## Background
Builders of welding cells buy the robot as one unit and put their own fixtures, guards and programs round it. They need a floor-standing six-axis arc welding robot arm, delivered with wire feeder and torch. It works several shifts a day among spatter and grinding dust. We plan 3,000 a year as a middle-priced product: cost matters, but stopped cells cost the buyer more.

## Goals
- Carry 6 kg, its centre of mass up to 60 mm ahead of the tool flange and 80 mm off its axis, at a reach of 1,373 mm to the wrist centre.
- Also carry a wire feeder of about 5 kg near the elbow.
- Swing: turn ±150°, shoulder 200° in all, elbow 180° in all, roll ±150°, bend ±120°, twist ±300°.
- Speed: at least 130°/s for turn, shoulder and elbow, and 300°/s for the wrist's three axes.
- Repeat a position within ±0.1 mm.
- Let worn cables be exchanged without opening a joint.

## Constraints
- Floor: four M16 bolts on a square of 260 mm, and two 12 mm locating pins 200 mm apart, 138 mm ahead of the turning axis.
- Tool flange to ISO 9409-1-40-4-M6.
- Supply: 200 V three-phase, 1.5 kW, from a separate controller cabinet.
- Twelve wires for feeder and tool, and two air lines at 4.9 bar, reach the elbow.
- At most 160 kg with feeder and torch. A crane sets it down in one piece, hanging within 10° of upright.
- ISO 10218-1 applies. Every axis holds when power fails. An overrun of turn, shoulder or elbow ends at a stop, without harm to the main structure.
- The maker has machining, turning, gear cutting, sheet metal, welding, painting and assembly. It buys castings of all usual kinds, forgings, mouldings and catalogue drives.

**Design reasoning**

## Reach and the loads it brings

The shoulder stands 150 mm ahead of the turning axis and 450 mm up. A lower arm of 570, an elbow offset of 130 and a forearm of 640 give 150 + 570 + √(130² + 640²) = 1,373 mm.

The flange is 95 mm from the wrist centre, so the payload's lever is √(155² + 80²) = 174 mm, or 10.3 N·m. With estimated masses, the stretched arm loads the shoulder with 9.81 × (16 × 0.29 + 25.6 × 0.60 + 9 × 1.03 + 3 × 1.25 + 6 × 1.38) ≈ 405 N·m. These are lower arm, casing with feeder, forearm, wrist and payload. The elbow sees about 115 N·m.

## Where the drives and cables go

| Choice | Taken | Rejected, and why |
|---|---|---|
| Elbow drive | Motor and reducer at the elbow | Motor at the shoulder with a parallel rod: the linkage locks where rod and arm line up, so it can't give 180° |
| Lower arm | One-sided | A fork: its second cheek would close the side from which the elbow motor is drawn |
| Bend and twist motors | In the forearm, with belts | In the elbow, with nested shafts through the roll axis: the forearm motors cost the elbow only 0.9 × 9.81 × (0.41 + 0.49) = 8 N·m |
| Cables through the turn | Rolling loop round the reducer | Through a hollow reducer: the motor would have to stand aside and drive through another gear |

The one-sided arm is less stiff sideways. I estimate 0.6 mm at the flange for 100 N, still to be tested.

## Torque, axis by axis

| Axis | Held load, N·m | Motor × ratio × efficiency, N·m | Rated / peak, N·m |
|---|---|---|---|
| Turn | none | 4.1 × 153 × 0.8 = 502 | 412 / 1,029 |
| Shoulder | 405 | 502 | 412 / 1,029 |
| Elbow | 115 | 1.43 × 141 × 0.8 = 161 | 161 / 412 |
| Roll | 11.5 | 0.32 × 75 × 0.7 = 17 | 16 / 34 |
| Bend | 11.5 | 0.32 × 80 × 0.7 = 18 | 16 / 43 |
| Twist | 4.7 | 0.32 × 50 × 0.7 = 11 | 11 / 23 |

Roll and bend include 1.2 N·m for the wrist's own mass. The reducers limit turn and shoulder. At full stretch the shoulder's load is only 7 N·m under its rated torque. A larger reducer would leave more room, but would widen the cheek and the arm's hub. A seam is seldom welded at full stretch, but the brief counts it, so the feeder bracket is of aluminium. In steel it would weigh 2.2 kg instead of 0.8 and bring 405 + 9.81 × 1.4 × 0.60 = 413 N·m, just over the rating. Its M5 threads are only 5 mm long, so the feeder's screws are tightened to 3 N·m. If the weighed parts and leads bring more than 412, the larger reducer must come.

The three large axes use cycloidal reducers, whose own main bearings carry the links. Their tilting load must be confirmed with the supplier. The wrist uses strain wave reducers of size 17, which fit its slim body. The amplifiers limit current to keep them under their peaks.

At the shoulder, twelve M8 screws hold the arm. Nine sit at 57 mm radius and three at 42, so the peak puts 1,029 / 0.639 = 1.6 kN on each, carried by friction: about 16 kN of preload gives 16 × 0.15 = 2.4 kN. At the floor, with the arm over a corner, the same torque pulls 1,029 / 0.368 = 2.8 kN on one M16 bolt, and the arm's inertia adds to this.

## Stops meant to spare the castings

A dog under the head's rim meets a pin in the base at ±171.8°. The drive's full torque is 1,029 / 0.167 = 6.2 kN there. The pin is soft steel, 20 mm across, so a full-speed overrun should bend it, at 345 × 20³ / 6 / 54 = 8.5 kN or more. Whether the base stays whole under that force has to be worked out. A new pin goes in through a hole in the rim. Two polyurethane buffers stop the lower arm, and two ringed dogs stop the elbow. Roll, bend and twist have no hard stops and rely on the controller.

## Getting wires past six joints

The base has a ring 43 mm wide between pedestal and drum. The power and signal bundles roll there side by side in a greased polyethylene trough. They rise through a foam-plugged slot into the head. A size 32 conduit takes the arm's harness along the lower arm to the casing. The wrist's fine wires pass through the hollow roll drive in a liner that narrows to a bore of 15 mm and share the roll's twist.

The torch cable is too thick for this way. It arches freely from the feeder, on its bracket above the elbow, to the torch.

## Materials and processes at 3,000 a year

| Pieces | Material | Process | What it asks of the shape |
|---|---|---|---|
| Base, turning head | Cast iron | Sand cast, milled | Draft, openings for cores, walls near 9 mm |
| Lower arm, elbow casing, forearm, roll housing, wrist body | Aluminium A356-T6 | Gravity die cast round sand cores, milled | Hollow sections with core openings |
| Hood, casing and motor covers, gear case, torch holder | Aluminium A356 | Gravity die cast, milled | Draft and stock on joint faces |
| Belt covers, two per arm | Aluminium A380 | Pressure die cast | Thin, even 2.5 mm wall |
| Motor hub, roll shaft, pivots, tool flange, dogs | Steel C45 | Turned, drilled | Stepped round forms |
| Roll gears; bevel and bend shafts | 42CrMo4 | Hobbed; turned | Keyed hubs |
| Roll ring, bend cap, bevel cartridge | Aluminium 6061-T6 | Turned | Bearing and seal seats |
| Plates, harness cover, supports | Sheet steel | Laser cut, some bent | Flat blanks |
| Feeder bracket | Aluminium 5754 sheet, 5 mm | Laser cut, bent | Flat blank, bends of 5 mm inner radius |
| Liner; loop guide | Acetal; HDPE | Moulded | Draft |
| Stop pin | S355 | Turned | Plain cylinder |
| Riser plug; wear pad; battery board | Foam; acetal; FR4 | Die cut; laser cut; etched | Flat |

Iron suits the base and head, which don't load the shoulder. The same lower arm in iron would weigh about 2.7 times as much and take the shoulder over its rating.

Motors, reducers, bearings, seals, belts, mitre gears, connectors, feeder, crash sensor and torch are bought.

## Building it, and opening it again

Assembly goes upward: base, stop pin and cable trough, turning reducer, head, then shoulder, lower arm and casing. The roll drive and the wrist are built on the bench. Wrist motors slide in slots to tension their belts. The arm's harness and the covers follow, then feeder and torch. Gauge pins and keys find each axis's zero again.

The arm's harness meets the base's in plugs behind the hood, so it comes off with no joint opened. The base's loops are tied under the head, which must be lifted to exchange them. A covered opening in drum and trough must let the loops out; its size and the drum's strength have to be worked out.

## Check against the brief

| Target | Verdict |
|---|---|
| 6 kg at 1,373 mm | Not shown: 405 N·m at full stretch, on a shoulder rated 412, rests on estimated masses and leaves out the leads that hang on the feeder, 9.81 × 0.60 = 6 N·m a kilogram. Parts and leads have to be weighed |
| Feeder near the elbow | As above: its mass is in the same sum |
| Swing | Met by the bare joints: ±170°, 245°, 202°, ±180°, ±135°, ±360°. The torch can meet the forearm at large bends, and its free cable can wind up, which the cell's program must prevent. The swing that this leaves has to be worked out and put to the buyer |
| Speed | To be tested: the axes are rated 150 to 170°/s and 340 to 520°/s, but the bend motor then turns at 340 / 6 × 80 = 4,530 rpm, and these motors give their rated power near 3,000. Their torque at the 3,315 and 4,000 rpm that the brief's speeds need has to be worked out first |
| ±0.1 mm | To be tested |
| Cable exchange | Met for arm and wrist; missed for the base's loops |
| Floor pattern | Met: M16 holes on a square of 260 mm, 12 mm pin holes 200 mm apart and 138 mm ahead |
| Tool flange | Met: a tool's spigot enters 6.2 mm, as the web under the screw heads in the register is 2.8 mm thick; with 4 mm it would enter only 5. The heads are of full height, for the twist's peak asks 23 / (6 × 0.00825) = 465 N of friction from each M4 screw, and about 4 kN of preload gives 4,000 × 0.15 = 600 N |
| 200 V, 1.5 kW | To be tested: the motors' ratings add up to 3.35 kW, so it holds only as a cycle's average, not yet worked out |
| Wires and air | Met: 14 wires, two hoses; leak test at 4.9 bar to come |
| 160 kg | Met: 139 kg, by estimated masses |
| Crane lift | Two M10 eyes, 190 mm apart; about 5° of tilt when folded, to be tested once the centre of mass is shown to lie below the eyes |
| Holding without power | A brake in every motor; the shoulder's must hold 405 / 153 = 2.6 N·m, which the supplier must confirm; to be tested |
| Overrun, ISO 10218-1 | To be tested and assessed, after each axis's energy is set against what its stops absorb |
| Spatter and dust | Missed behind the hood, which has open vents. The head is open round the turning motor too, and grinding dust conducts: the 200 V plugs behind the hood must be of a sealed kind, and the room for them has to be worked out. The seals at the joints are to be tested. The model has neither these plugs nor the opening for the base's loops yet, and release waits for both |
| Middle price | Not costed |
| Several shifts a day | Not shown: the lives of reducers, bearings, belts and moving cables have to be worked out |

The conduit at the elbow bends much tighter than its usual radius at the ends of travel. I treat it as a wear part, but this stays open: a longer, wider loop must be found, or the buyer asked about regular exchange.

design.py (build123d, millimetres) builds the pieces and their assembly, and ends with product, the parts list, where each made piece names the folder of its shop programs. Its other words: bodies: what moves as one, the first standing still; joins: how the copies of a body hold; joints: a tree, each at 0 in the pose drawn; couples: gears, screws, belts and cables; cables: drawn only; order: each copy with the way it comes from, and how far; show: about six seconds of the product at work; stands: false if it is held, hung or bolted down; mounted: what a wall, door or bench holds; part_of: the larger machine; yearly: how many are made in a year; spec: the ratings, loads, sizes and flows of such a product; turn: leaves its place by turning; drives: what moves each axis; tools: tool points with their payload; harnesses: wires and cables with their ends, holds and runs, cut to length. Part 1 of 5:

FILE: design.py
"""Six-axis arc welding robot, 6 kg, 1,373 mm reach, with wire feeder and torch."""
import math
from bisect import bisect
from collections import namedtuple
from functools import cache
from itertools import accumulate

from build123d import *


# ---------------------------------------------------------------- axes and pose
SHOULDER_X, SHOULDER_Z, ARM_LENGTH, ELBOW_OFFSET, FORE_LENGTH, HAND_LENGTH = 150, 450, 570, 130, 640, 95
TURN, LEAN, ELBOW, BEND, TWIST = 60, 2.5, 13, 48, 60
TURN_RATIO, SHOULDER_RATIO, ELBOW_RATIO, ROLL_RATIO, BEND_RATIO, TWIST_RATIO = 153, 153, 141, 50, 80, 50

BASE = Rot(0, 0, -TURN)
HEAD = Location()
ARM = Pos(SHOULDER_X, 0, SHOULDER_Z) * Rot(0, LEAN, 0)
UPPER = ARM * Pos(0, 0, ARM_LENGTH) * Rot(0, ELBOW, 0) * Pos(0, 0, ELBOW_OFFSET)  # casing and forearm: x is the roll axis
WRIST = UPPER * Pos(FORE_LENGTH, 0, 0) * Rot(0, BEND, 0)
TOOL = WRIST * Pos(HAND_LENGTH, 0, 0) * Rot(TWIST, 0, 0)
SHOULDER_AT, ELBOW_AT, WRIST_AT = (SHOULDER_X, SHOULDER_Z), (0, -ELBOW_OFFSET), (FORE_LENGTH, 0)

# ---------------------------------------------------------------- shop sizes
STOCK, DRAFT, LEAD_IN, SLIP, PRESS = 2, 1.2, 0.5, 0.04, 0.01  # on machined faces; degrees; chamfer at seats; off a spigot; at a bearing
WARM_PRESS = {13: 0.012, 16: 0.012, 28: 0.02, 72: 0.05}  # off a bearing's seat in aluminium, by its size (K7, K7, M7, P7), so that it still grips when it is 30 K warmer
PIN_PRESS = {3: 0.01, 4: 0.016, 5: 0.016, 6: 0.016, 8: 0.02}  # on a diamond pin's shank, by its size (p6 in H7)
PITCH = {3: 0.5, 4: 0.7, 5: 0.8, 6: 1, 8: 1.25, 10: 1.5, 16: 2, 32: 1.5}
CLEAR = {3: 3.4, 4: 4.5, 5: 5.5, 6: 6.6, 8: 9, 10: 11, 16: 18}
SCREW_HEAD = {3: (5.5, 2.5), 4: (7, 3), 5: (8.5, 4), 6: (10, 5), 8: (13, 6), 10: (16, 8), 16: (24, 14)}  # ISO 4762: across, key
BUTTON_HEAD = {3: (5.7, 1.65, 2), 4: (7.6, 2.2, 2.5), 5: (9.5, 2.75, 3)}  # ISO 7380: across, high, key
# Every screw is set in thread locker, plugs in sealant, and the wrist's bearing rings in retaining compound. Liquid gasket seals the covers and each joint face that has grease behind it; it is drawn as metal on metal


# ---------------------------------------------------------------- patterns and simple solids
def polar(r, angle, at=(0, 0)):
    return at[0] + r * math.cos(math.radians(angle)), at[1] + r * math.sin(math.radians(angle))


def circle_of(count, pcd, first=0, at=(0, 0)):
    return [polar(pcd / 2, first + 360 * k / count, at) for k in range(count)]


def corners(u, v, at=(0, 0)):
    return [(at[0] + a * u, at[1] + b * v) for a in (-1, 1) for b in (-1, 1)]


def spot(axis, level, at=(0, 0)):
    """The point at that level along an axis; at gives its other two coordinates, in the order x, y, z."""
    place = list(at)
    place.insert("XYZ".index(axis[-1]), level)
    return Vector(*place)


def way(side):
    return spot(side, -1 if side[0] == "-" else 1)


def facing(side, level, at=(0, 0), spin=0):
    """The place of a round piece whose own z points to that side."""
    return Plane(spot(side, level, at), x_dir=(0, 1, 0) if side[-1] == "X" else (1, 0, 0), z_dir=way(side)).location * Rot(0, 0, spin)


def rod(d, axis, a, b, at=(0, 0), d_end=None):
    plane = Plane(facing(("+" if b > a else "-") + axis[-1], a, at))
    return Solid.make_cone(d / 2, d_end / 2, abs(b - a), plane) if d_end else Solid.make_cylinder(d / 2, abs(b - a), plane)


def block(x0, x1, y0, y1, z0, z1, r=0):
    solid = Solid.make_box(x1 - x0, y1 - y0, z1 - z0, Plane((x0, y0, z0)))
    return solid.fillet(r, solid.edges()) if r else solid


def outline(points, r=0):
    face = Face(Wire.make_polygon(points))
    return face.fillet_2d(r, face.vertices()) if r else face


def oblong(u0, u1, v0, v1, r=0):
    """A rectangle with round corners, or a slot if r is half its width."""
    if r and min(u1 - u0, v1 - v0) <= 2 * r:
        a, b = Vector(u0 + r, v0 + r), Vector(u1 - r, v1 - r)
        ahead = (b - a).normalized() * r
        left = Vector(-ahead.Y, ahead.X)
        return Face(Wire([Edge.make_line(a - left, b - left), Edge.make_three_point_arc(b - left, b + ahead, b + left),
                          Edge.make_line(b + left, a + left), Edge.make_three_point_arc(a + left, a - ahead, a - left)]))
    return outline([(u0, v0), (u1, v0), (u1, v1), (u0, v1)], r)


def laid(shape, axis, level):
    return Pos(spot(axis, level)) * {"X": Plane.YZ, "Y": Plane.XZ, "Z": Plane.XY}[axis[-1]].location * shape


def prism(face, axis, a, b, draft=0, edge=0):
    """A face drawn from level a to level b, narrowing by draft, with its far edge rounded."""
    face, run = laid(face, axis, a), spot(axis, b - a)
    face = face if face.normal_at().dot(run) > 0 else -face
    solid = Solid.extrude_taper(face, run, draft) if draft else Solid.extrude(face, run)
    return solid.fillet(edge, solid.faces().sort_by(Axis((0, 0, 0), run))[-1].edges()) if edge else solid


def parted(face, axis, a, b, draft=DRAFT, edge=0):
    """A prism with draft to both sides of a parting at level 0."""
    return prism(face, axis, 0, a, draft, edge).fuse(prism(face, axis, 0, b, draft, edge))


def spun(profile):
    """A solid of revolution about z from (diameter, z) corners; a third number rounds the corner."""
    face = outline([(d / 2, z) for d, z, *_ in profile])
    for d, z, r in (corner for corner in profile if len(corner) == 3):
        face = face.fillet_2d(r, [face.vertices().sort_by_distance((d / 2, z))[0]])
    return Solid.revolve(Plane.XZ.location * face, 360, Axis.Z)


def steps(*lands):
    """(diameter, z) corners from (diameter, from, to) lands."""
    return [corner for d, a, b in lands for corner in ((d, a), (d, b))]


# ---------------------------------------------------------------- sculpted bodies
def section(level, u0, u1, v0, v1, mid_u, mid_v, n_low, n_high, lean):
    """A closed curve, u0 to u1 wide at mid_v and v0 to v1 high at mid_u. n: 2 is an ellipse, 5 nearly square, below and above mid_u. lean: draft along v."""
    edges = []
    for high in (v1 - mid_v, v0 - mid_v):
        fine = []
        for k in range(401):
            c, s = math.cos(k * math.pi / 400), math.sin(k * math.pi / 400) * (0 < k < 400)
            half, power = (u1 - mid_u, 2 / n_high) if c > 0 else (mid_u - u0, 2 / n_low)
            fine.append(Vector(mid_u + (half - lean * abs(high) * s ** power) * math.copysign(abs(c) ** power, c), mid_v + high * s ** power))
        run = [0, *accumulate((b - a).length for a, b in zip(fine, fine[1:]))]
        spots = [(bisect(run, s := run[-1] * k / 14) - 1, s) for k in range(1, 14)]
        points = [fine[0], *(fine[i] + (fine[i + 1] - fine[i]) * ((s - run[i]) / (run[i + 1] - run[i])) for i, s in spots), fine[-1]]
        ways = [Vector(-lean * abs(high), sign * high).normalized() * (run[-1] / 14) for sign in (1, -1)]
        edges.append(Edge.make_spline(points, ways, parameters=list(range(15)), scale=False))
    return Pos(0, 0, level) * Wire(edges)


def even(rows, count):
    """Rows at even steps, on curves that pass through the given ones and never overshoot them."""
    gaps = [math.hypot(b[0] - a[0], max(abs(v - u) for u, v in zip(a[1:5], b[1:5]))) for a, b in zip(rows, rows[1:])]
    rates = [[(v - u) / h for u, v in zip(a, b)] for a, b, h in zip(rows, rows[1:], gaps)]
    slopes = [rates[0], *([2 * p * q / (p + q) if p * q > 0 else 0 for p, q in zip(a, b)] for a, b in zip(rates, rates[1:])), rates[-1]]
    for i in range(count):
        s, k = i * sum(gaps) / (count - 1), 0
        while k < len(gaps) - 1 and s > gaps[k]:
            s, k = s - gaps[k], k + 1
        t, h = s / gaps[k], gaps[k]
        yield [(1 + 2 * t) * (1 - t) ** 2 * a + t * (1 - t) ** 2 * h * p + t * t * (3 - 2 * t) * b + t * t * (t - 1) * h * q
               for a, b, p, q in zip(rows[k], rows[k + 1], slopes[k], slopes[k + 1])]


def body(rows, plane=Plane.XY, count=18, draft=0):
    """A smooth solid through rows (level, u0, u1, v0, v1, mid_u, mid_v, n_low, n_high); u, v and level are the plane's x, y and z."""
    return Solid.make_loft([plane.location * section(*row, math.tan(math.radians(draft))) for row in even(rows, count)])


# ---------------------------------------------------------------- machined features
# side is where the tool comes from; top and floor are levels on that axis; tilt turns the piece on an angle plate first.
Seat = namedtuple("Seat", "name side at d top floor fit tilt sharp", defaults=(False, None, False))  # round; fit: H7, with a lead-in unless it is sharp
Pocket = namedtuple("Pocket", "name side box r top floor tilt", defaults=(None,))  # box is (u0, u1, v0, v1)
LeadIn = namedtuple("LeadIn", "name side at d top tilt", defaults=(None,))  # of a seat that is bored from the other side
Holes = namedtuple("Holes", "name side points d top depth kind tilt", defaults=("drill", None))  # drill, blind, flat, ream, tap, tap through


def removed(cut):
    """The solids that a machined feature takes away."""
    out = -1 if cut.side[0] == "-" else 1
    if isinstance(cut, Holes) and cut.kind == "blind":
        solids = [facing(cut.side, cut.top, at) * spun([(0, -cut.depth - 0.3 * cut.d), (cut.d, -cut.depth), (cut.d, 0), (0, 0)]) for at in cut.points]
    elif isinstance(cut, Holes):
        solids = [rod(cut.d, cut.side, cut.top, cut.top - out * cut.depth, at) for at in cut.points]
    elif isinstance(cut, LeadIn):
        solids = [rod(cut.d + 2 * LEAD_IN, cut.side, cut.top, cut.top - out * LEAD_IN, cut.at, d_end=cut.d)]
    elif isinstance(cut, Pocket):
        solids = [prism(oblong(*cut.box, cut.r), cut.side, cut.top, cut.floor)]
    else:
        deep = abs(cut.top - cut.floor)
        mouth = [(cut.d, -LEAD_IN), (cut.d + 2 * LEAD_IN, 0)] if cut.fit and not cut.sharp else [(cut.d, 0)]
        solids = [facing(cut.side, cut.top, cut.at) * spun([(0, -deep), (cut.d, -deep), *mouth, (0, 0)])]
    return [Rot(*cut.tilt).inverse() * solid for solid in solids] if cut.tilt else solids


def machine(cuts):
    """Takes the features from the part that is being built."""
    for cut in cuts:
        add(removed(cut), mode=Mode.SUBTRACT, clean=False)


def tapped(points, d, top, bottom):
    return [{"male": False, "d": d, "pitch": PITCH[d], "from": [*at, top], "to": [*at, bottom]} for at in points]


Motor = namedtuple("Motor", "flange flange_t pilot pilot_h pcd screw width stator brake length encoder shaft shaft_end drum")
BIG_MOTOR = Motor(120, 10, 110, 3.5, 145, 8, 108, 85, 115, 138, 76, 19, 40, 56)
ELBOW_MOTOR = Motor(80, 8, 70, 3, 90, 6, 78, 52, 76, 92, 66, 14, 30, 38)
WRIST_MOTOR = Motor(60, 6, 50, 2.5, 70, 4, 60, 44, 64, 80, 56, 8, 18.5, 26)
GEAR_START = 5  # an input gear's hub from the motor's face
KEYS, KEY_PLAY, KEY_LENGTH = {8: (2, 4.8), 14: (5, 9), 19: (6, 12), 25: (4, 14)}, 0.2, 8  # DIN 6885 keys for each shaft (a low one on the hollow shaft): width, and how far they stand from the axis

Cycloid = namedtuple("Cycloid", "output case length flange flange_from flange_to pcd screw bolts bolt dowel hub gear_length teeth")
BIG_BOLTS = [polar(r, group + off) for group in (0, 120, 240) for r, off in ((57, -17), (57, 0), (57, 17), (42, 0))]
BIG_CYCLOID = Cycloid(135, 160, 64, 196, 24, 36, 178, 8, BIG_BOLTS, 8, polar(50, 60), 30, 58, 12)
ELBOW_CYCLOID = Cycloid(105, 124, 56, 148, 14, 26, 136, 6, [(x, z) for x in (-35, 35) for z in (-22, 0, 22)], 10, (0, -38), 25, 46, 10)
CASE_SCREWS, OUTPUT_PILOT, BOLT_DEPTH, OUTPUT_DOWEL, DOWEL_DEPTH = 16, 2, 20, 8, 10
ZERO_PIN = 6  # a gauge pin drops through both links of an axis at one angle only, which finds its zero again


def motor_holes(motor, at=(0, 0)):
    return circle_of(4, motor.pcd, 45, at)


def case_holes(unit, at=(0, 0)):
    return circle_of(CASE_SCREWS, unit.pcd, 180 / CASE_SCREWS, at)


def turned(points, angle, at=(0, 0)):
    return [polar(math.hypot(u, v), math.degrees(math.atan2(v, u)) + angle, at) for u, v in points]


# ---------------------------------------------------------------- base
FOOT, FOOT_T, FOOT_BOLTS = 300, 18, corners(130, 130)  # floor face: four M16 on a square of 260
DRUM_D, DRUM_TOP, BASE_WALL, BASE_FLOOR, BASE_RELIEF = 304, 186, 9, 14, 5
TURN_OUTPUT = 190
PEDESTAL_D, PEDESTAL_TOP = 200, TURN_OUTPUT - BIG_CYCLOID.flange_to
WELL_FLOOR = TURN_OUTPUT - BIG_CYCLOID.length - 2
CEILING = WELL_FLOOR - 10
BOX_BACK, BOX_HALF, BOX_TOP = -215, 82, 168  # connector box
LOOP_R, SUPPORT_HOLES, SUPPORT_HIGH = 121, 21, 8  # the harnesses' rolling loop and its supports
LANES = POWER_LANE, SIGNAL_LANE = LOOP_R + 8, LOOP_R - 8  # the two bundles roll side by side
FIXED_SUPPORT, MOVING_SUPPORT = 135, 120  # where they stand about the turning axis, in base and head
GUIDE_SCREW = polar(LOOP_R, 268)  # beyond the loop's reach
PLATE_SCREWS, BASE_HOLDS = [(y, z) for y in (-73, 73) for z in (14, 84, 154)], circle_of(6, 2 * LOOP_R, 45)
INLET_TILT, INLET_X = (0, 0, -50), -DRUM_D / 2  # grease goes through a bridge across the ring, in under the turning reducer

STOP_R, DOG_ANGLE, PIN_D, PIN_FREE, PIN_SUNK = 167, 75, 20, 61, 45
DOG_D, DOG_CORE, DOG_HIGH, DOG_SUNK, DOG_THREAD = 28, 18, 17, 8, 14  # each dog's core stands in a bored seat, which takes the shear off its screw
LUG_TILT, LUG_TOP, LUG_END, LUG_HALF = (0, 0, -DOG_ANGLE), DRUM_TOP - PIN_FREE, STOP_R + 27, 24
LUG_TURN, PIN_AT, PIN_SCREW = Rot(*LUG_TILT).inverse(), polar(STOP_R, DOG_ANGLE + 180), (0, LUG_TOP - PIN_SUNK / 2)
FOOT_PINS, TURN_ZERO = [(138, -100), (138, 100)], (-STOP_R, 0)  # two pins in the floor place the robot
BASE_EARTH, BASE_EARTH_X = (-54, 26), -178  # a boss inside the connector box, kept bare of paint


def support_holes(angle):
    return turned([(lane, s * SUPPORT_HOLES) for lane in LANES for s in (-1, 1)], angle)


@cache
def base_skin():
    with BuildPart() as skin:
        add(prism(oblong(-FOOT / 2, FOOT / 2, -FOOT / 2, FOOT / 2, 20), "Z", -STOCK, FOOT_T + STOCK, DRAFT, edge=3))
        add(rod(DRUM_D + 4, "Z", -STOCK, DRUM_TOP + STOCK, d_end=DRUM_D - 4))
        add(prism(oblong(BOX_BACK - 35, -100, -BOX_HALF - 2, BOX_HALF + 2, 8), "Z", -STOCK, BOX_TOP, DRAFT, edge=4))
        add(LUG_TURN * prism(oblong(-LUG_END, -120, -LUG_HALF, LUG_HALF, 20), "Z", -STOCK, LUG_TOP, DRAFT, edge=2))
    return skin.part


@cache
def base_room():
    """The ring for the harness, the reducer's well, the connector box and the hollow under the pedestal."""
    inside, well = DRUM_D - 2 * BASE_WALL, BIG_CYCLOID.case - 3 * STOCK
    with BuildPart() as room:
        add(spun([(PEDESTAL_D, BASE_FLOOR, 4), (inside + 2, BASE_FLOOR, 4), (inside - 2, DRUM_TOP + 25), (0, DRUM_TOP + 25),
                  (0, WELL_FLOOR + STOCK), (well, WELL_FLOOR + STOCK, 3), (well, PEDESTAL_TOP + STOCK), (PEDESTAL_D, PEDESTAL_TOP + STOCK)]))
        add(block(BOX_BACK - 30, -112, -BOX_HALF + 16, BOX_HALF - 16, BASE_FLOOR, BOX_TOP - 10, 6))
        add(block(BOX_BACK - 40, BOX_BACK - STOCK, -100, 100, -10, DRUM_TOP))
        add(spun([(0, -STOCK), (inside - 4, -STOCK), (inside - 10, BASE_RELIEF, 3), (PEDESTAL_D - 20, BASE_RELIEF, 4), (PEDESTAL_D - 20, CEILING, 10), (0, CEILING)]))
        add(Rot(*INLET_TILT).inverse() * rod(18, "X", INLET_X, 4 - PEDESTAL_D / 2, (0, WELL_FLOOR)), mode=Mode.SUBTRACT)
        add(prism(oblong(-BOX_HALF, BASE_EARTH[0] + 7, BASE_RELIEF + 2, BASE_EARTH[1] + 7, 6), "X", -156, BASE_EARTH_X), mode=Mode.SUBTRACT)
    return room.part


BASE_CUTS = [
    Holes("clamping holes", "-Z", BASE_HOLDS, CLEAR[6], BASE_RELIEF, BASE_FLOOR - BASE_RELIEF),
    Pocket("floor face", "-Z", (BOX_BACK - 20, FOOT / 2 + 15, -LUG_END - 15, FOOT / 2 + 15), 10, -4, 0),
    *[Pocket("connector face", side, (BOX_BACK - 20, BOX_BACK, -BOX_HALF - 14, BOX_HALF + 14), 10, top, BOX_TOP / 2) for side, top in (("-Z", -4), ("+Z", BOX_TOP + 2))],
    Holes("locating pins", "-Z", FOOT_PINS, 12, 0, 11, "ream"),
    Holes("anchor holes", "-Z", FOOT_BOLTS, CLEAR[16], 0, FOOT_T + STOCK),
    Holes("cable supports and guide", "-Z", [*support_holes(FIXED_SUPPORT), GUIDE_SCREW], 4, BASE_RELIEF, BASE_FLOOR - BASE_RELIEF, "tap through"),
    Seat("top of the drum", "+Z", (0, 0), DRUM_D + 10, DRUM_TOP + 4, DRUM_TOP),
    Seat("top of the pedestal", "+Z", (0, 0), PEDESTAL_D + 6, PEDESTAL_TOP + 3, PEDESTAL_TOP),
    Seat("reducer seat", "+Z", (0, 0), BIG_CYCLOID.case, PEDESTAL_TOP, WELL_FLOOR, fit=True),
    Seat("mouth of the grease inlet", "+Z", polar(BIG_CYCLOID.case / 2 - 10.5, 180 - INLET_TILT[2]), 20, WELL_FLOOR, WELL_FLOOR - 4),
    Holes("reducer screws", "+Z", case_holes(BIG_CYCLOID), 8, PEDESTAL_TOP, 16, "tap"),
    Holes("spot faces", "+Z", FOOT_BOLTS, 28, FOOT_T + 3, 3, "flat"),
    Holes("zero pin", "+Z", [TURN_ZERO], ZERO_PIN, BOX_TOP, 5, "ream"),
    Holes("stop pin", "+Z", [PIN_AT], PIN_D, LUG_TOP, PIN_SUNK, "ream"),
    Holes("earth screw", "-X", [BASE_EARTH], 5, BASE_EARTH_X, 9, "tap"),
    Holes("connector plate screws", "-X", PLATE_SCREWS, 5, BOX_BACK, 10, "tap"),
    Holes("grease inlet", "-X", [(0, WELL_FLOOR)], 6.8, INLET_X, -INLET_X - BIG_CYCLOID.case / 2 + 2, "blind", INLET_TILT),
    Holes("nipple", "-X", [(0, WELL_FLOOR)], 8, INLET_X, 10, "tap", INLET_TILT),
    Holes("stop pin's screw", "-X", [PIN_SCREW], 6, -LUG_END, LUG_END - STOP_R - PIN_D / 2 + 1, "tap through", LUG_TILT),
]


def make_base():
    with BuildPart() as base:
        add(base_skin())
        add(base_room(), mode=Mode.SUBTRACT)
        machine(BASE_CUTS)
    return base.part


# A greased trough lines the ring, so that the loop glides on plastic. Its floor rises to a shelf over the grease bridge, which carries the upper leg
GUIDE_RIM, GUIDE_TOP, GUIDE_WALL, GUIDE_DRAFT = (PEDESTAL_D + 2, DRUM_D - 2 * BASE_WALL - 3), DRUM_TOP - 3, 2, 0.5
SHELF_FROM, SHELF_TO, SHELF_TOP, SHELF_RAMP = FIXED_SUPPORT + 15, 258, 158, (25, 8)


def guide_ring(inset, r):
    floor = BASE_FLOOR + inset
    taper = 2 * (GUIDE_TOP - floor) * math.tan(math.radians(GUIDE_DRAFT))
    inner, outer = GUIDE_RIM[0] + 2 * inset, GUIDE_RIM[1] - 2 * inset
    return spun([(inner, GUIDE_TOP), (inner + taper, floor, r), (outer - taper, floor, r), (outer, GUIDE_TOP)])


def under_shelf(grown):
    """The room under the shelf and its ramp; grown by a wall, it holds them too."""
    (long, drop), top, end = SHELF_RAMP, SHELF_TOP - GUIDE_WALL + grown, SHELF_TO + math.degrees(grown / LOOP_R)
    sector = outline([(0, 0), *(polar(2 * LOOP_R, angle) for angle in (SHELF_FROM, (SHELF_FROM + SHELF_TO) / 2, end))])
    over_ramp = [(long, top), (0, top - drop), *([(0, 0), (-50, 0)] if grown else [(-50, top - drop)]), (-50, DRUM_TOP), (long, DRUM_TOP)]
    with BuildPart() as room:
        add(prism(sector, "Z", BASE_FLOOR, top, 3, edge=4 + grown))
        add(Rot(0, 0, SHELF_FROM + 6) * prism(outline(over_ramp), "X", LOOP_R / 2, 3 * LOOP_R), mode=Mode.SUBTRACT)
    return room.part


@cache
def guide_skin():
    return guide_ring(0, 3) - under_shelf(0)


@cache
def guide_room():
    with BuildPart() as room:
        add(guide_ring(GUIDE_WALL, 1))
        add([under_shelf(0), under_shelf(GUIDE_WALL)], mode=Mode.SUBTRACT)
        add([rod(CLEAR[4], "Z", BASE_FLOOR, BASE_FLOOR + GUIDE_WALL, at) for at in (*support_holes(FIXED_SUPPORT), GUIDE_SCREW)])
    return room.part


def make_loop_guide():
    with BuildPart() as guide:
        add(guide_skin())
        add(guide_room(), mode=Mode.SUBTRACT)
    return guide.part


# ---------------------------------------------------------------- turning head
RIM_D, RIM_UNDER, RIM_TOP, RIM_HOLES = 364, 188, 200, circle_of(12, 338, 5)
SHOULDER_OUTPUT, SHOULDER_MOTOR_Y, TURN_MOTOR_Z = -112, -22, 218
CHEEK_Y = SHOULDER_OUTPUT + BIG_CYCLOID.flange_to
HUB_D, HUB_FLANGE_D, HUB_FLANGE_TOP, HUB_SCREWS, HUB_DOWEL = 166, 196, 198, circle_of(12, 182, 15), polar(91, 0)  # motor hub
HOOD_Y, HOOD_SCREWS = -118, [(-62, 226), (-62, 286), (70, 226), (70, 258)]
EYES, EYE_Z = [(-55, -77), (-55, 113)], 450  # two sling legs straddle the centre of mass of the folded robot
EYE_POST, POST_FROM, POST_TO = [(-82, 272), (-26, 272), (-41, EYE_Z + STOCK), (-69, EYE_Z + STOCK)], 100, 126
HEAD_LUG_TOP, HEAD_NIPPLE, SHOULDER_ZERO = 564, (SHOULDER_X + 6, -47), (23, 106)  # the zero pin's place, from the shoulder's axis
# The lower arm meets a buffer, square on, 2 to 3 degrees past each end of its range
BUFFER_D, BUFFER_HIGH, FRONT_TILT, FRONT_BUFFER, FRONT_BUFFER_X, REAR_BUFFER, REAR_BUFFER_Z = 30, 15, (0, 29, 0), (-124, 222), 247.5, (-2, -127), 370
RISER, RISER_SLOT, RISER_TOP = Rot(0, 0, MOVING_SUPPORT + 38) * Pos(LOOP_R - 3, 0), (17, 38), RIM_TOP + 14  # the harnesses come up through a collar in the floor: its half width and length
DOG_AT, DOG_BOSS_TOP, PIN_WAY = polar(STOP_R, DOG_ANGLE), RIM_UNDER + DOG_SUNK + DOG_THREAD - 1, polar(STOP_R, 140)  # a new stop pin goes in through the rim
FRONT_LUG_END, REAR_LUG_END, EYE_BOSS_END, CHIN_END = -141, -143, -90, 70
CREST_Y = -68  # the cheek is widest here, and has draft to both sides
# z, x from and to, y from and to, where it is longest and widest, fullness
HEAD_ROWS = [(196, -153, 153, -153, 153, 0, 0, 2, 2), (250, -149, 152, -149, 149, 0, 0, 2, 2), (300, -142, 172, -140, 140, 0, -10, 2.1, 2.1),
             (350, -128, 214, -120, 110, 10, -40, 2.4, 2.4), (400, -98, 244, -104, 48, 50, -62, 3, 3), (450, -42, 254, -98, -10, 100, -66, 3.6, 3.6),
             (490, 20, 246, -96, -32, 130, -68, 4, 4), (520, 68, 227, -96, -42, 145, -68, 4, 4), (541, 101, 200, -96, -47, 150, -68, 4, 4),
             (552, 130, 170, -96, -49, 150, -68, 4, 4)]
HEAD_ROOM_ROWS = [(RIM_TOP, -143, 143, -143, 143, 0, 0, 2, 2), (250, -140, 143, -140, 140, 0, 0, 2, 2), (300, -133, 161, -131, 131, 0, -10, 2.1, 2.1),
                  (350, -118, 202, -110, 98, 10, -40, 2.4, 2.4), (392, -92, 228, -97, 46, 44, -58, 2.9, 2.9)]


def under_rim():
    """What lies under the cast rim, whose stock has draft from the middle plane."""
    return prism(outline([(-200, RIM_UNDER - 1.1), (0, RIM_UNDER - 4.7), (200, RIM_UNDER - 1.1), (200, 150), (-200, 150)]), "X", -200, 200)


def riser_slot(grown=0):
    wide, long = (half + grown for half in RISER_SLOT)
    return oblong(-wide, wide, -long, long, wide)


def eye_post():
    return prism(outline(EYE_POST, 4), "Y", POST_FROM, POST_TO, DRAFT, edge=2)


def on_crest(face, a, b, edge=0):
    return Pos(0, CREST_Y, 0) * parted(face, "Y", a - CREST_Y, b - CREST_Y, edge=edge)


@cache
def head_skin():
    flat_side = [(-180, 210), (-180, 600), (CHEEK_Y - 1, 600), (CHEEK_Y - 1, 344), (HOOD_Y - STOCK, 312), (HOOD_Y - STOCK, 212)]
    front_lug = [(FRONT_BUFFER_X + STOCK, FRONT_BUFFER[1] + 19), (FRONT_BUFFER_X + STOCK, FRONT_BUFFER[1] - 19), (222, FRONT_BUFFER[1] - 19), (216, FRONT_BUFFER[1] - 3)]
    with BuildPart() as skin:
        add(body(HEAD_ROWS, count=24, draft=DRAFT))
        add(spun([(0, RIM_UNDER - 6), (RIM_D + 1, RIM_UNDER - 6), (RIM_D, RIM_TOP - 2), (RIM_D - 3, RIM_TOP - 0.5), (320, RIM_TOP + 1.5), (312, RIM_TOP + 4),
                  (309, RIM_TOP + 12), (298, RIM_TOP + 14), (0, RIM_TOP + 14)]))
        add(under_rim(), mode=Mode.SUBTRACT)
        add(prism(oblong(DOG_AT[0] - 17, DOG_AT[0] + 17, RIM_UNDER, DOG_BOSS_TOP + 1, 6), "Y", 125, RIM_D / 2, DRAFT) & rod(RIM_D - 4, "Z", RIM_UNDER, 220))  # boss over the dog
        add(prism(oblong(-190, 222, 376, 610, 14), "Y", 180, -24, DRAFT, edge=8), mode=Mode.SUBTRACT)  # bay of the shoulder motor
        add(prism(oblong(-200, 89, 301, 620, 14), "Y", 180, -63, DRAFT, edge=8), mode=Mode.SUBTRACT)  # bay of the turning motor
        add(prism(outline(flat_side), "X", -200, 300), mode=Mode.SUBTRACT)  # the lower arm swings on this side
        add(rod(215, "Y", -150, CHEEK_Y - 1, SHOULDER_AT, d_end=212), mode=Mode.SUBTRACT)  # scoop under the reducer
        add([rod(202.5, "Y", CREST_Y, y, SHOULDER_AT, d_end=202) for y in (CHEEK_Y - STOCK, -58)])
        add(rod(178, "Y", CREST_Y, SHOULDER_MOTOR_Y + STOCK, SHOULDER_AT, d_end=176))
        add(rod(BIG_CYCLOID.case - 2 * STOCK, "Y", -90, -46, SHOULDER_AT, d_end=BIG_CYCLOID.case - 3 * STOCK), mode=Mode.SUBTRACT)
        add(on_crest(oblong(SHOULDER_X - 14, SHOULDER_X + 33, 534, HEAD_LUG_TOP + 1.5, 3), CHEEK_Y + 1, -38, 2))  # lug of the grease outlet and the zero pin
        add(on_crest(oblong(EYES[0][0] - 13, EYES[0][0] + 13, 405, EYE_Z + STOCK, 4), EYE_BOSS_END, -62))
        add(eye_post())
        add(Rot(*FRONT_TILT).inverse() * prism(outline(front_lug, 4), "Y", -88, FRONT_LUG_END, DRAFT, edge=2))
        add(prism(oblong(REAR_BUFFER[0] - 19, REAR_BUFFER[0] + 19, 336, REAR_BUFFER_Z + 3, 6), "Y", -72, REAR_LUG_END, DRAFT, edge=3))
        add(prism(outline([(-4, 349), (10, 362), (96, 306), (80, 292)], 6), "Y", -70, -119, 2, edge=3))  # rib from lug to lug
        add([rod(d, "Y", -72, CHEEK_Y - 4, at, d_end=d - 3) for d, at in ((26, (-88, 364)), (36, (12, 396)))])  # round bosses
        add(prism(outline([(150, 296), (164, 296), (209, 344), (209, 356), (150, 356)], 6), "Y", -24, CHIN_END, DRAFT, edge=3))  # chin
        add(Rot(0, 0, -42) * prism(outline([(146, 224), (146, 232), (156, 250), (170, 250), (170, 212)]), "Y", -60, 60), mode=Mode.SUBTRACT)  # scallop over the rim
    return skin.part


@cache
def head_room():
    """The hollow with its openings: the hub's bore, the harness's slot, the front window and the way into the hood."""
    with BuildPart() as room:
        add(body(HEAD_ROOM_ROWS, count=10))
        add(prism(outline([(-170, 190), (-170, 400), (-64, 400), (-64, 340), (HOOD_Y + 10, 308), (HOOD_Y + 10, 190)]), "X", -200, 300), mode=Mode.SUBTRACT)
        add(rod(226, "Y", -130, -57, SHOULDER_AT), mode=Mode.SUBTRACT)
        add([rod(180, "Y", CREST_Y, SHOULDER_MOTOR_Y + 2 * STOCK, SHOULDER_AT), eye_post(), rod(212, "Z", RIM_TOP - 2, RISER_TOP)], mode=Mode.SUBTRACT)
        add(RISER * prism(riser_slot(10), "Z", RIM_TOP - 2, RISER_TOP), mode=Mode.SUBTRACT)
        add(rod(HUB_D - 3 * STOCK, "Z", 180, 216))
        add(RISER * prism(riser_slot(), "Z", 180, 216))
        add(parted(oblong(130, 172, 235, 260), "Y", -15, 30, edge=4))
        add(prism(oblong(-48, 54, 226, 282, 8), "Y", -100, -140, DRAFT))
        add(under_rim(), mode=Mode.SUBTRACT)
    return room.part


HEAD_CUTS = [
    Seat("underside", "-Z", (0, 0), RIM_D + 10, RIM_UNDER - 6, RIM_UNDER),
    Seat("recess for the hub's flange", "-Z", (0, 0), HUB_FLANGE_D + 2, RIM_UNDER, HUB_FLANGE_TOP),
    Seat("hub seat", "-Z", (0, 0), HUB_D, HUB_FLANGE_TOP, 216, fit=True),
    Seat("seat of the dog", "-Z", DOG_AT, DOG_CORE, RIM_UNDER, RIM_UNDER + DOG_SUNK, fit=True),
    Holes("dog", "-Z", [DOG_AT], 8, RIM_UNDER + DOG_SUNK, DOG_THREAD, "tap through"),
    Holes("way of the stop pin", "-Z", [PIN_WAY], PIN_D + 1, RIM_UNDER, RIM_TOP + 6 - RIM_UNDER),
    Holes("hub screws", "-Z", HUB_SCREWS, 6, HUB_FLANGE_TOP, 16, "tap through"),
    Holes("rim holes", "-Z", RIM_HOLES, 8, RIM_UNDER, RIM_TOP + 2 - RIM_UNDER, "tap through"),
    Holes("hub dowel", "-Z", [HUB_DOWEL], 6, HUB_FLANGE_TOP, 9, "ream"),
    Holes("zero pin", "-Z", [TURN_ZERO], ZERO_PIN, RIM_UNDER, RIM_TOP + 2 - RIM_UNDER, "ream"),
    Holes("cable supports", "-Z", support_holes(MOVING_SUPPORT), 4, RIM_UNDER, RIM_TOP - RIM_UNDER, "tap through"),
    Seat("cheek", "-Y", SHOULDER_AT, 208, CHEEK_Y - 3, CHEEK_Y),
    Seat("reducer seat", "-Y", SHOULDER_AT, BIG_CYCLOID.case, CHEEK_Y, -44, fit=True),
    Holes("reducer screws", "-Y", case_holes(BIG_CYCLOID, SHOULDER_AT), 8, CHEEK_Y, 15, "tap"),
    Holes("zero pin", "-Y", [(SHOULDER_X + SHOULDER_ZERO[0], SHOULDER_Z + SHOULDER_ZERO[1])], ZERO_PIN, CHEEK_Y + 1, 8, "ream"),
    Pocket("hood face", "-Y", (-102, 83, 213, 304), 10, HOOD_Y - 3, HOOD_Y),
    Holes("hood screws", "-Y", HOOD_SCREWS, 5, HOOD_Y, 12, "tap through"),
    Pocket("motor face", "+Y", (SHOULDER_X - 64, SHOULDER_X + 64, SHOULDER_Z - 64, SHOULDER_Z + 64), 11, SHOULDER_MOTOR_Y + 3, SHOULDER_MOTOR_Y),
    Seat("motor pilot", "+Y", SHOULDER_AT, BIG_MOTOR.pilot, SHOULDER_MOTOR_Y, SHOULDER_MOTOR_Y - 4, fit=True),
    Seat("seal seat", "+Y", SHOULDER_AT, 45, SHOULDER_MOTOR_Y - 4, SHOULDER_MOTOR_Y - 13, fit=True),
    Seat("way of the input gear", "+Y", SHOULDER_AT, 34, SHOULDER_MOTOR_Y - 13, -47),
    Holes("motor screws", "+Y", motor_holes(BIG_MOTOR, SHOULDER_AT), 8, SHOULDER_MOTOR_Y, 13, "tap"),
    Holes("seats of the eye bolts", "+Z", EYES, 42, EYE_Z + 8, 8, "flat"),
    Holes("eye bolts", "+Z", EYES, 10, EYE_Z, 20, "tap"),
    Holes("seat of the nipple", "+Z", [HEAD_NIPPLE], 12, HEAD_LUG_TOP + 2, 2, "flat"),
    Holes("grease outlet", "+Z", [HEAD_NIPPLE], 5, HEAD_LUG_TOP, 38),
    Holes("nipple", "+Z", [HEAD_NIPPLE], 6, HEAD_LUG_TOP, 8, "tap"),
    Holes("seat of the rear buffer", "+Z", [REAR_BUFFER], 42, REAR_BUFFER_Z + 4, 4, "flat"),
    Holes("rear buffer", "+Z", [REAR_BUFFER], 8, REAR_BUFFER_Z, 13, "tap"),
    Holes("seat of the front buffer", "+X", [FRONT_BUFFER], 42, FRONT_BUFFER_X + 28, 28, "flat", FRONT_TILT),
    Holes("front buffer", "+X", [FRONT_BUFFER], 8, FRONT_BUFFER_X, 13, "tap", FRONT_TILT),
]


def make_head():
    with BuildPart() as head:
        add(head_skin())
        add(head_room(), mode=Mode.SUBTRACT)
        machine(HEAD_CUTS)
    return head.part


RISER_PLUG_T, RISER_SQUEEZE, RISER_HOLE, RISER_HOLES = 10, 1, 13, [(0, 15), (0, -15)]  # flame-retardant foam round both bundles keeps spatter out of the base


def make_riser_plug():
    """One of two like halves."""
    with BuildPart() as plug:
        with BuildSketch():
            add(riser_slot(RISER_SQUEEZE))
            split(bisect_by=Plane.YZ)
            with Locations(*RISER_HOLES):
                Circle(RISER_HOLE / 2, mode=Mode.SUBTRACT)
        extrude(amount=RISER_PLUG_T)
    return plug.part


HOOD_OUTLINE, HOOD_R, HOOD_AT, HOOD_WALL, HOOD_SEAT = [(-72, 216), (80, 216), (80, 267), (23, 300), (-72, 300)], 168, (24, 0), 5, -134
HOOD_SLOPE, HOOD_SPOUT = 30, (51, -141, 284)  # the conduit leaves square to the slanted face
FITTING_D, FITTING_DEPTH, CONDUIT_D, CONDUIT_BORE = 32, 8, 32, 24  # conduit size 32 of EN 61386; the bundle fills less than half of its bore, so that the wires can shift
HOOD_TILT = (0, -HOOD_SLOPE, 0)
HOOD_MOUTH = (Rot(*HOOD_TILT) * Pos(HOOD_SPOUT)).position


@cache
def hood_skin():
    with BuildPart() as skin:
        add(prism(outline(HOOD_OUTLINE, 8), "Y", HOOD_Y + STOCK, -180, DRAFT))
        add(rod(2 * HOOD_R, "Z", 200, 320, HOOD_AT), mode=Mode.INTERSECT)
        fillet([e for e in skin.edges() if e.bounding_box().max.Y < HOOD_Y - 10], 3)
    return skin.part


@cache
def hood_room():
    with BuildPart() as room:
        add(prism(outline([(-54, 223), (62, 223), (62, 264), (14, 293), (-54, 293)], 6), "Y", HOOD_Y + 20, -180, DRAFT))
        add(rod(2 * (HOOD_R - HOOD_WALL), "Z", 200, 320, HOOD_AT), mode=Mode.INTERSECT)
        fillet([e for e in room.edges() if e.bounding_box().max.Y < HOOD_Y - 10], 3)
    return room.part


HOOD_CUTS = [
    Pocket("joint face", "+Y", (-84, 92, 204, 312), 10, HOOD_Y + 4, HOOD_Y),
    Holes("counterbores", "-Y", HOOD_SCREWS, 9.5, HOOD_SEAT - 31, 31, "flat"),
    Holes("screw holes", "-Y", HOOD_SCREWS, CLEAR[5], HOOD_SEAT, HOOD_Y - HOOD_SEAT),
    *[Pocket("vent", "-Y", (x, x + 22, z, z + 5), 2.5, -HOOD_R - 1, -144) for x in (-46, -18) for z in range(230, 285, 10)],
    Seat("conduit face", "+Z", (HOOD_MOUTH.X, HOOD_MOUTH.Y), 50, HOOD_MOUTH.Z + 1, HOOD_MOUTH.Z - 1.5, tilt=HOOD_TILT),
    Holes("conduit fitting", "+Z", [(HOOD_MOUTH.X, HOOD_MOUTH.Y)], FITTING_D, HOOD_MOUTH.Z - 1.5, 12, "tap through", HOOD_TILT),  # M32 x 1.5, EN 60423
]


def make_hood():
    with BuildPart() as hood:
        add(hood_skin())
        add(hood_room(), mode=Mode.SUBTRACT)
        machine(HOOD_CUTS)
    return hood.part


# ---------------------------------------------------------------- lower arm: origin on the shoulder axis, z toward the elbow
ARM_BACK, ARM_FLOOR, ARM_FACE, ELBOW_OUTPUT = SHOULDER_OUTPUT + OUTPUT_PILOT, -144, -188, -98
SHOULDER_HUB_R, ELBOW_HUB_R, ARM_FLANK = 88, 70, [(63, 112), (56, 250), (54, 400), (58, 485)]
ELBOW_RECESS, SHOULDER_SPIN = -113, 27
SHOULDER_BOLTS, ARM_DOWELS = turned(BIG_BOLTS, SHOULDER_SPIN), turned([BIG_CYCLOID.dowel], SHOULDER_SPIN) + turned([ELBOW_CYCLOID.dowel], 0, (0, ARM_LENGTH))
ELBOW_BOLTS = turned(ELBOW_CYCLOID.bolts, 0, (0, ARM_LENGTH))
COVER_FROM, COVER_TO, COVER_T = 112, 390, 2
COVER_POSTS = [(33, 350), (-34, 327), (-34, 248)]
COVER_SCREWS = [(x * s, z) for x, z in ((50, 145), (47, 372)) for s in (-1, 1)] + COVER_POSTS
CLAMP_Z, CLAMP_HOLES, CONDUIT_Y = 378, 25, -165
CLAMP_SCREWS = [(-CLAMP_HOLES, CLAMP_Z), (CLAMP_HOLES, CLAMP_Z)]
PAD_Z, PAD_HOLES, PAD_SIZE = 165, [(-10, 0), (10, 0)], (64, 40, 10)  # the conduit slides on this pad under the cover
PAD_SCREWS = [(x, PAD_Z) for x, _ in PAD_HOLES]
ARM_NIPPLES, ARM_HOLDS = [(-14, -22), (0, ARM_LENGTH + 34)], [(x, z) for x in (-16, 16) for z in (140, 215, 298)]
CROWN_Y, ARM_WALL, CORE_PRINTS, PRINT_D = ELBOW_OUTPUT + 4, 7, [(0, z) for z in (190, 256, 338)], 28  # the arm is a closed box, crowned on its inner side
NOTCHES, NOTCH_X = [(132, -118), (370, -128)], 41  # at both inner corners: where each begins, and its floor
ELBOW_STOP_R, ELBOW_ZERO_R, ELBOW_LUG_ANGLE, ELBOW_LUG_Y = 92, 85, -63, -75  # the lug on the inner side that the casing's dogs meet


def arm_outline(inset):
    low, high = polar(SHOULDER_HUB_R - inset, 14), polar(ELBOW_HUB_R - inset, -10, (0, ARM_LENGTH))
    flank = Edge.make_spline([Vector(p) for p in (low, *((x - inset, z) for x, z in ARM_FLANK), high)], [Vector(polar(1, 104)), Vector(polar(1, 80))])
    return Wire([Edge.make_three_point_arc((-low[0], low[1]), (0, inset - SHOULDER_HUB_R), low), flank,
                 Edge.make_three_point_arc(high, (0, ARM_LENGTH + ELBOW_HUB_R - inset), (-high[0], high[1])), flank.mirror(Plane.YZ)])


def arm_loft(*levels):
    return Solid.make_loft([laid(arm_outline(inset), "Y", y) for y, inset in levels], ruled=True)


@cache
def arm_skin():
    outer = ARM_FACE - STOCK
    side = [(ARM_BACK, -95), (ARM_FLOOR + 6, -95), (ARM_FLOOR + 6, -88), (ARM_FLOOR - 1, -78), (ARM_FLOOR - 1, 10), (outer, COVER_FROM - 4), (outer, COVER_TO + 4), (-151, 505),
            (-133, ARM_LENGTH), (-119, ARM_LENGTH + 75), (ELBOW_OUTPUT + 4, ARM_LENGTH + 75), (ELBOW_OUTPUT + 4, 470), (ARM_BACK, 402)]
    with BuildPart() as recess:
        add(rod(118, "Y", ELBOW_RECESS, -160, (0, ARM_LENGTH), d_end=124))
        add(prism(outline([(ELBOW_RECESS + 1, 526), (-165, 518), (-165, 660), (ELBOW_RECESS + 1, 660)]), "X", -80, 80), mode=Mode.INTERSECT)
    with BuildPart() as skin:
        add(arm_loft((-90, 0.6), (ARM_BACK, 0), (-195, 1.8)))
        add(prism(outline(side), "X", -100, 100), mode=Mode.INTERSECT)
        add(arm_loft((ARM_FLOOR - 1, 17), (ARM_FLOOR - 4, 14), (-196, 12)), mode=Mode.SUBTRACT)  # channel of the harness
        add(recess.part, mode=Mode.SUBTRACT)
        add([prism(oblong(*sorted((x - math.copysign(9, x), math.copysign(52, x))), z - 9, z + 9, 8), "Y", ARM_FLOOR, outer, 2) for x, z in COVER_POSTS])
        for s in (-1, 1):  # ribs beside the shoulder's hub, which run out into it
            add(prism(outline([(s * 56, 8), (s * 86, 8), (s * 74, 128), (s * 56, 128)], 4), "Y", ARM_BACK, -138, 2, edge=2))
        add(prism(oblong(44, 57, 171, 208, 3), "Y", ARM_BACK, ARM_BACK + 6, 5))
        add(prism(oblong(-NOTCH_X, NOTCH_X, 116, 500, 30), "Y", ARM_BACK, CROWN_Y, 38))
        add(prism(Pos(0, ARM_LENGTH) * Rot(0, 0, ELBOW_LUG_ANGLE) * oblong(ELBOW_STOP_R - 14, ELBOW_STOP_R + 14, -10.5, 10.5, 3), "Y", CROWN_Y - 4, ELBOW_LUG_Y, 2))
    return skin.part


@cache
def arm_room():
    """The inside of the box, with the prints of its core through the channel's floor."""
    floor, eave = ARM_FLOOR + ARM_WALL, ARM_BACK - ARM_WALL
    with BuildPart() as room:
        add(prism(oblong(-46, 46, 76, 505, 20), "Y", eave, floor, 2, edge=3))
        add(prism(oblong(3 - NOTCH_X, NOTCH_X - 3, 120, 500, 30), "Y", eave, CROWN_Y - ARM_WALL, 38))
        add([prism(oblong(*sorted((s * (NOTCH_X - 6), s * 70)), z - 6, z + 28, 8), "Y", -90, -150) for z, _ in NOTCHES for s in (-1, 1)], mode=Mode.SUBTRACT)
        add([rod(PRINT_D + 1, "Y", floor, ARM_FLOOR - 24, at, d_end=PRINT_D - 1) for at in CORE_PRINTS])
    return room.part

ARM_CUTS = [
    Holes("clamping holes", "+Y", ARM_HOLDS, CLEAR[6], CROWN_Y, CROWN_Y - ARM_FLOOR + 1),
    Seat("shoulder pilot", "+Y", (0, 0), BIG_CYCLOID.output, ARM_BACK, SHOULDER_OUTPUT, fit=True),
    Seat("elbow face", "+Y", (0, ARM_LENGTH), 2 * ELBOW_HUB_R + 6, ELBOW_OUTPUT + 6, ELBOW_OUTPUT + OUTPUT_PILOT),
    Seat("elbow pilot", "+Y", (0, ARM_LENGTH), ELBOW_CYCLOID.output, ELBOW_OUTPUT + OUTPUT_PILOT, ELBOW_OUTPUT, fit=True),
    Seat("shoulder grease recess", "+Y", (0, 0), 60, SHOULDER_OUTPUT, SHOULDER_OUTPUT - 2),  # these two lead from the nipples into the reducers' bores
    Pocket("elbow grease groove", "+Y", (-6, 6, ARM_LENGTH - 6, ARM_NIPPLES[1][1] + 6), 6, ELBOW_OUTPUT, ELBOW_OUTPUT - 2),
    *[Pocket("notch", "+Y", (*sorted((s * NOTCH_X, s * 80)), z, z + 22), 8, CROWN_Y, floor) for z, floor in NOTCHES for s in (-1, 1)],
    Holes("shoulder dowel", "+Y", ARM_DOWELS[:1], OUTPUT_DOWEL, SHOULDER_OUTPUT, DOWEL_DEPTH, "ream"),
    Holes("elbow dowel", "+Y", ARM_DOWELS[1:], OUTPUT_DOWEL, ELBOW_OUTPUT, DOWEL_DEPTH - 1, "ream"),
    Holes("shoulder zero pin", "+Y", [SHOULDER_ZERO], ZERO_PIN, ARM_BACK, ARM_BACK - ARM_FLOOR + 1, "ream"),
    Holes("elbow zero pin", "+Y", [polar(ELBOW_ZERO_R, ELBOW_LUG_ANGLE, (0, ARM_LENGTH))], ZERO_PIN, ELBOW_LUG_Y, ELBOW_LUG_Y - ARM_FLOOR + 1, "ream"),
    Pocket("cover face", "-Y", (-75, 75, COVER_FROM - 12, COVER_TO + 12), 10, ARM_FACE - 3, ARM_FACE),
    Pocket("clamp seat", "-Y", (-36, 36, CLAMP_Z - 11, CLAMP_Z + 11), 6, ARM_FLOOR - 2, ARM_FLOOR),
    Holes("shoulder spot faces", "-Y", [*SHOULDER_BOLTS, ARM_NIPPLES[0]], 16, ARM_FLOOR - 4, 4, "flat"),
    Holes("shoulder screws", "-Y", SHOULDER_BOLTS, CLEAR[8], ARM_FLOOR, SHOULDER_OUTPUT - ARM_FLOOR),
    Holes("elbow spot faces", "-Y", [*ELBOW_BOLTS, ARM_NIPPLES[1]], 20, ELBOW_RECESS - 1, 2, "flat"),
    Holes("elbow screws", "-Y", ELBOW_BOLTS, CLEAR[10], ELBOW_RECESS + 1, ELBOW_OUTPUT - ELBOW_RECESS - 1),
    Holes("shoulder grease way", "-Y", ARM_NIPPLES[:1], 5, ARM_FLOOR, SHOULDER_OUTPUT - ARM_FLOOR),
    Holes("shoulder nipple", "-Y", ARM_NIPPLES[:1], 6, ARM_FLOOR, 8, "tap"),
    Holes("elbow nipple", "-Y", ARM_NIPPLES[1:], 6, ELBOW_RECESS + 1, ELBOW_OUTPUT - ELBOW_RECESS - 1, "tap through"),
    Holes("cover screws", "-Y", COVER_SCREWS, 5, ARM_FACE, 10, "tap"),
    Holes("clamp screws", "-Y", CLAMP_SCREWS, 5, ARM_FLOOR, ARM_WALL, "tap through"),
]


def make_lower_arm():
    with BuildPart() as arm:
        add(arm_skin())
        add(arm_room(), mode=Mode.SUBTRACT)
        machine(ARM_CUTS)
    return arm.part


COVER_OUTLINE = [(-59, COVER_FROM), (59, COVER_FROM), (53, 250), (52, COVER_TO), (-52, COVER_TO), (-53, 250)]


def make_harness_cover():
    with BuildPart() as cover:
        with BuildSketch():
            add(outline(COVER_OUTLINE, 4))
            with Locations(*COVER_SCREWS):
                Circle(CLEAR[5] / 2, mode=Mode.SUBTRACT)
            with Locations(*PAD_SCREWS):
                Circle(CLEAR[4] / 2, mode=Mode.SUBTRACT)
        extrude(amount=COVER_T)
    return cover.part


def make_wear_pad():
    with BuildPart() as pad:
        with BuildSketch():
            RectangleRounded(*PAD_SIZE[:2], 6)
            with Locations(*PAD_HOLES):
                Circle(2, mode=Mode.SUBTRACT)
        extrude(amount=PAD_SIZE[2])
    return pad.part


# ---------------------------------------------------------------- elbow casing: origin on the roll axis, over the elbow
ALONG_ROLL = Plane((0, 0, 0), x_dir=(0, 0, 1), z_dir=(1, 0, 0))
CASING_BACK, CASING_FRONT, NOSE_END, CASING_TOP, CASING_SIDE = -104, 135, 176, 60, -70
ELBOW_RING = ELBOW_OUTPUT + ELBOW_CYCLOID.flange_to
ELBOW_MOTOR_Y, BARREL_END, BARREL_D, BARREL_MOUTH = -22, 60, 154, 121
MOTOR_COVER_FACE, MOTOR_COVER_WALL = BARREL_D - 8, 5  # the cover's face is sunk in the flank, and this wall stands round it
# x, z from and to, half widths, where it is widest, fullness below and above
CASING_ROWS = [(CASING_BACK, -50, 38, -50, 50, -5, 0, 3, 4), (-99, -70, 50, -62, 62, -8, 0, 2.8, 4), (-82, -108, 55, -68, 68, -10, 0, 2.6, 4),
               (-45, -160, 57, -69, 69, -10, 0, 2.4, 4), (10, -182, 57, -69, 69, -10, 0, 2.3, 4), (62, -162, 57, -69, 69, -10, 0, 2.3, 4),
               (100, -122, 57, -69, 69, -10, 0, 2.5, 4), (CASING_FRONT + 4, -92, 57, -69, 69, -10, 0, 2.8, 4)]
CASING_ROOM_ROWS = [(-96, -48, 36, -48, 48, -5, 0, 3, 4), (-92, -66, 44, -57, 57, -8, 0, 2.8, 4), (-76, -100, 48, -61, 61, -10, 0, 2.6, 4),
                    (-40, -152, 50, -62, 62, -10, 0, 2.4, 4), (10, -172, 50, -62, 62, -10, 0, 2.3, 4), (58, -154, 50, -62, 62, -10, 0, 2.3, 4),
                    (96, -116, 50, -62, 62, -10, 0, 2.5, 4), (120, -96, 50, -62, 62, -10, 0, 2.7, 4)]
NOSE_ROWS = [(CASING_FRONT - STOCK, -95, 58, -69, 69, -10, 0, 2.8, 4), (150, -77, 57.5, -66, 66, -7, 0, 2.6, 3.2), (165, -62, 57, -60, 60, -2, 0, 2.2, 2.3),
             (NOSE_END + STOCK, -56, 56, -56, 56, 0, 0, 2, 2)]
NOSE_SCREWS, NOSE_SEAT, NOSE_DOWELS = [(s * y, z) for y, z in ((58, 22), (56, -32)) for s in (-1, 1)], 147, [(-57, -5), (57, -5)]
NOSE_NOTCH_R = 6.5  # the screws' seats run out through the nose's flanks, and leave no thin wall there
GEAR_CASE_OUTLINE, GEAR_CASE_SCREWS = [(-48, 48), (-48, -45), (-31, -76), (31, -76), (48, -45), (48, 48)], [(s * 38, z) for z in (34, -38) for s in (-1, 1)]
SIDE_COVER_OUTLINE, SIDE_COVER_T = [(-92, -46), (122, -46), (122, 46), (-92, 46)], 5
SIDE_COVER_SCREWS = [(x, z) for x in (-84, 22, 114) for z in (-38, 38)]
BRACKET_SCREWS, MOTOR_COVER_SCREWS = corners(70, 32, (15, 0)), circle_of(4, 131, 45, ELBOW_AT)
CASING_NIPPLE, CASING_NIPPLE_X = (-42, -ELBOW_OFFSET - 12), -80
DOG_ANGLES = (36, 159)  # the arm's lug meets the front dog at 84, 2 degrees before the forearm would reach the head, and the rear one at -123
ZERO_EAR_ANGLE = ELBOW_LUG_ANGLE + 25  # the zero pin drops in at 25
ELBOW_ZERO = polar(ELBOW_ZERO_R, ZERO_EAR_ANGLE, ELBOW_AT)
ELBOW_DOGS, ZERO_EAR_BACK = [polar(ELBOW_STOP_R, angle, ELBOW_AT) for angle in DOG_ANGLES], -48  # the turning axis's dog, with its ring, serves here too
ELBOW_SEAL, ELBOW_SEAL_Y = (ELBOW_CYCLOID.hub, 72, 7), -31  # wider than the motor's pilot, so that both are bored with the reducer's seat
CASING_HOLDS = circle_of(2, 106, 0, ELBOW_AT)  # plugged afterwards
KEEL_PAD = [(79, -116), (100, -96), (125, -89), (122, -98), (92, -122)]
SUPPORT_Y, CASING_SUPPORTS = 15, [(-20, 0), (-20, 21)]  # the seats of the cable supports in casing and forearm


def beside(supports):
    return [(x + s * SUPPORT_HOLES, z) for x, z in supports for s in (-1, 1)]


def ear(angle, reach, half):
    """The outline of a boss that stands out from the barrel."""
    return Pos(*ELBOW_AT) * Rot(0, 0, angle) * oblong(BARREL_D / 2 - 2 * half, reach + half, -half, half, half)


@cache
def casing_skin():
    hull = body(CASING_ROWS, ALONG_ROLL, 20, DRAFT)
    with BuildPart() as skin:
        add(hull)
        add(Pos(0, -3, 0) * hull & prism(outline(KEEL_PAD, 4), "Y", 0, -70, DRAFT))
        add(parted(oblong(CASING_BACK + 0.2, CASING_FRONT + 3.5, -220, 90), "Y", -80, 80), mode=Mode.INTERSECT)
        add(Pos(0, 0, -ELBOW_OFFSET) * Rot(-90, 0, 0) * spun([(0, ELBOW_RING - STOCK), (BARREL_D - 3.5, ELBOW_RING - STOCK), (BARREL_D, 0), (BARREL_D - 2, 30),
                                                             (BARREL_D - 6, 50), (BARREL_D - 12, BARREL_END + STOCK), (0, BARREL_END + STOCK)]))
        add(prism(oblong(-96, 126, -49, 49, 12), "Y", -30, CASING_SIDE - STOCK, DRAFT))
        add([parted(oblong(x - 11, x + 11, 46, CASING_TOP + STOCK), "Y", -44, 44, edge=3) for x, _ in BRACKET_SCREWS[::2]])  # pads of the feeder's bracket
        add([prism(ear(angle, ELBOW_STOP_R, DOG_D / 2 + 2), "Y", 0, CASING_SIDE - STOCK, DRAFT) for angle in DOG_ANGLES])
        add(prism(ear(ZERO_EAR_ANGLE, ELBOW_ZERO_R, 8), "Y", ZERO_EAR_BACK, CASING_SIDE - 1, DRAFT))
        add(prism(oblong(CASING_NIPPLE_X - 3, -60, CASING_NIPPLE[1] - 11, CASING_NIPPLE[1] + 11, 4), "Y", 0, -54, DRAFT))
    return skin.part


@cache
def casing_room():
    window = [(y + math.copysign(2, y), z + math.copysign(2, z)) for y, z in GEAR_CASE_OUTLINE]
    with BuildPart() as room:
        add(body(CASING_ROOM_ROWS, ALONG_ROLL, 16))
        add(rod(BARREL_D - 4, "Y", -80, ELBOW_MOTOR_Y + STOCK, ELBOW_AT), mode=Mode.SUBTRACT)
        add(rod(MOTOR_COVER_FACE + 2 * MOTOR_COVER_WALL, "Y", 50, 80, ELBOW_AT), mode=Mode.SUBTRACT)
        add([rod(16, "Z", 38, 60, at) for at in BRACKET_SCREWS], mode=Mode.SUBTRACT)
        add([rod(11, "Y", CASING_SIDE, CASING_SIDE + 14, at) for at in SIDE_COVER_SCREWS] + [rod(DOG_D, "Y", CASING_SIDE, CASING_SIDE + 31, at) for at in ELBOW_DOGS], mode=Mode.SUBTRACT)
        add([prism(oblong(x - 6, x + 6, -7, 27, 3), "Y", SUPPORT_Y - STOCK, 66) for x, _ in beside(CASING_SUPPORTS[:1])], mode=Mode.SUBTRACT)
        add(rod(WRIST_MOTOR.encoder + 8, "X", 6, 60, ROLL_MOTOR_AT))  # the roll motor draws back into this, and comes out by the side window
        add(rod(BARREL_MOUTH + 10, "Y", ELBOW_MOTOR_Y + STOCK, 46, ELBOW_AT, d_end=BARREL_MOUTH + 8))
        add(rod(BARREL_MOUTH, "Y", 40, BARREL_END + 25, ELBOW_AT))
        add(rod(ELBOW_CYCLOID.case - 3 * STOCK, "Y", ELBOW_RING - 22, -42, ELBOW_AT))
        add(prism(oblong(-76, 106, -31, 31, 10), "Y", -45, CASING_SIDE - 22))
        add(prism(outline(window, 16), "X", 100, CASING_FRONT + 25))
    return room.part
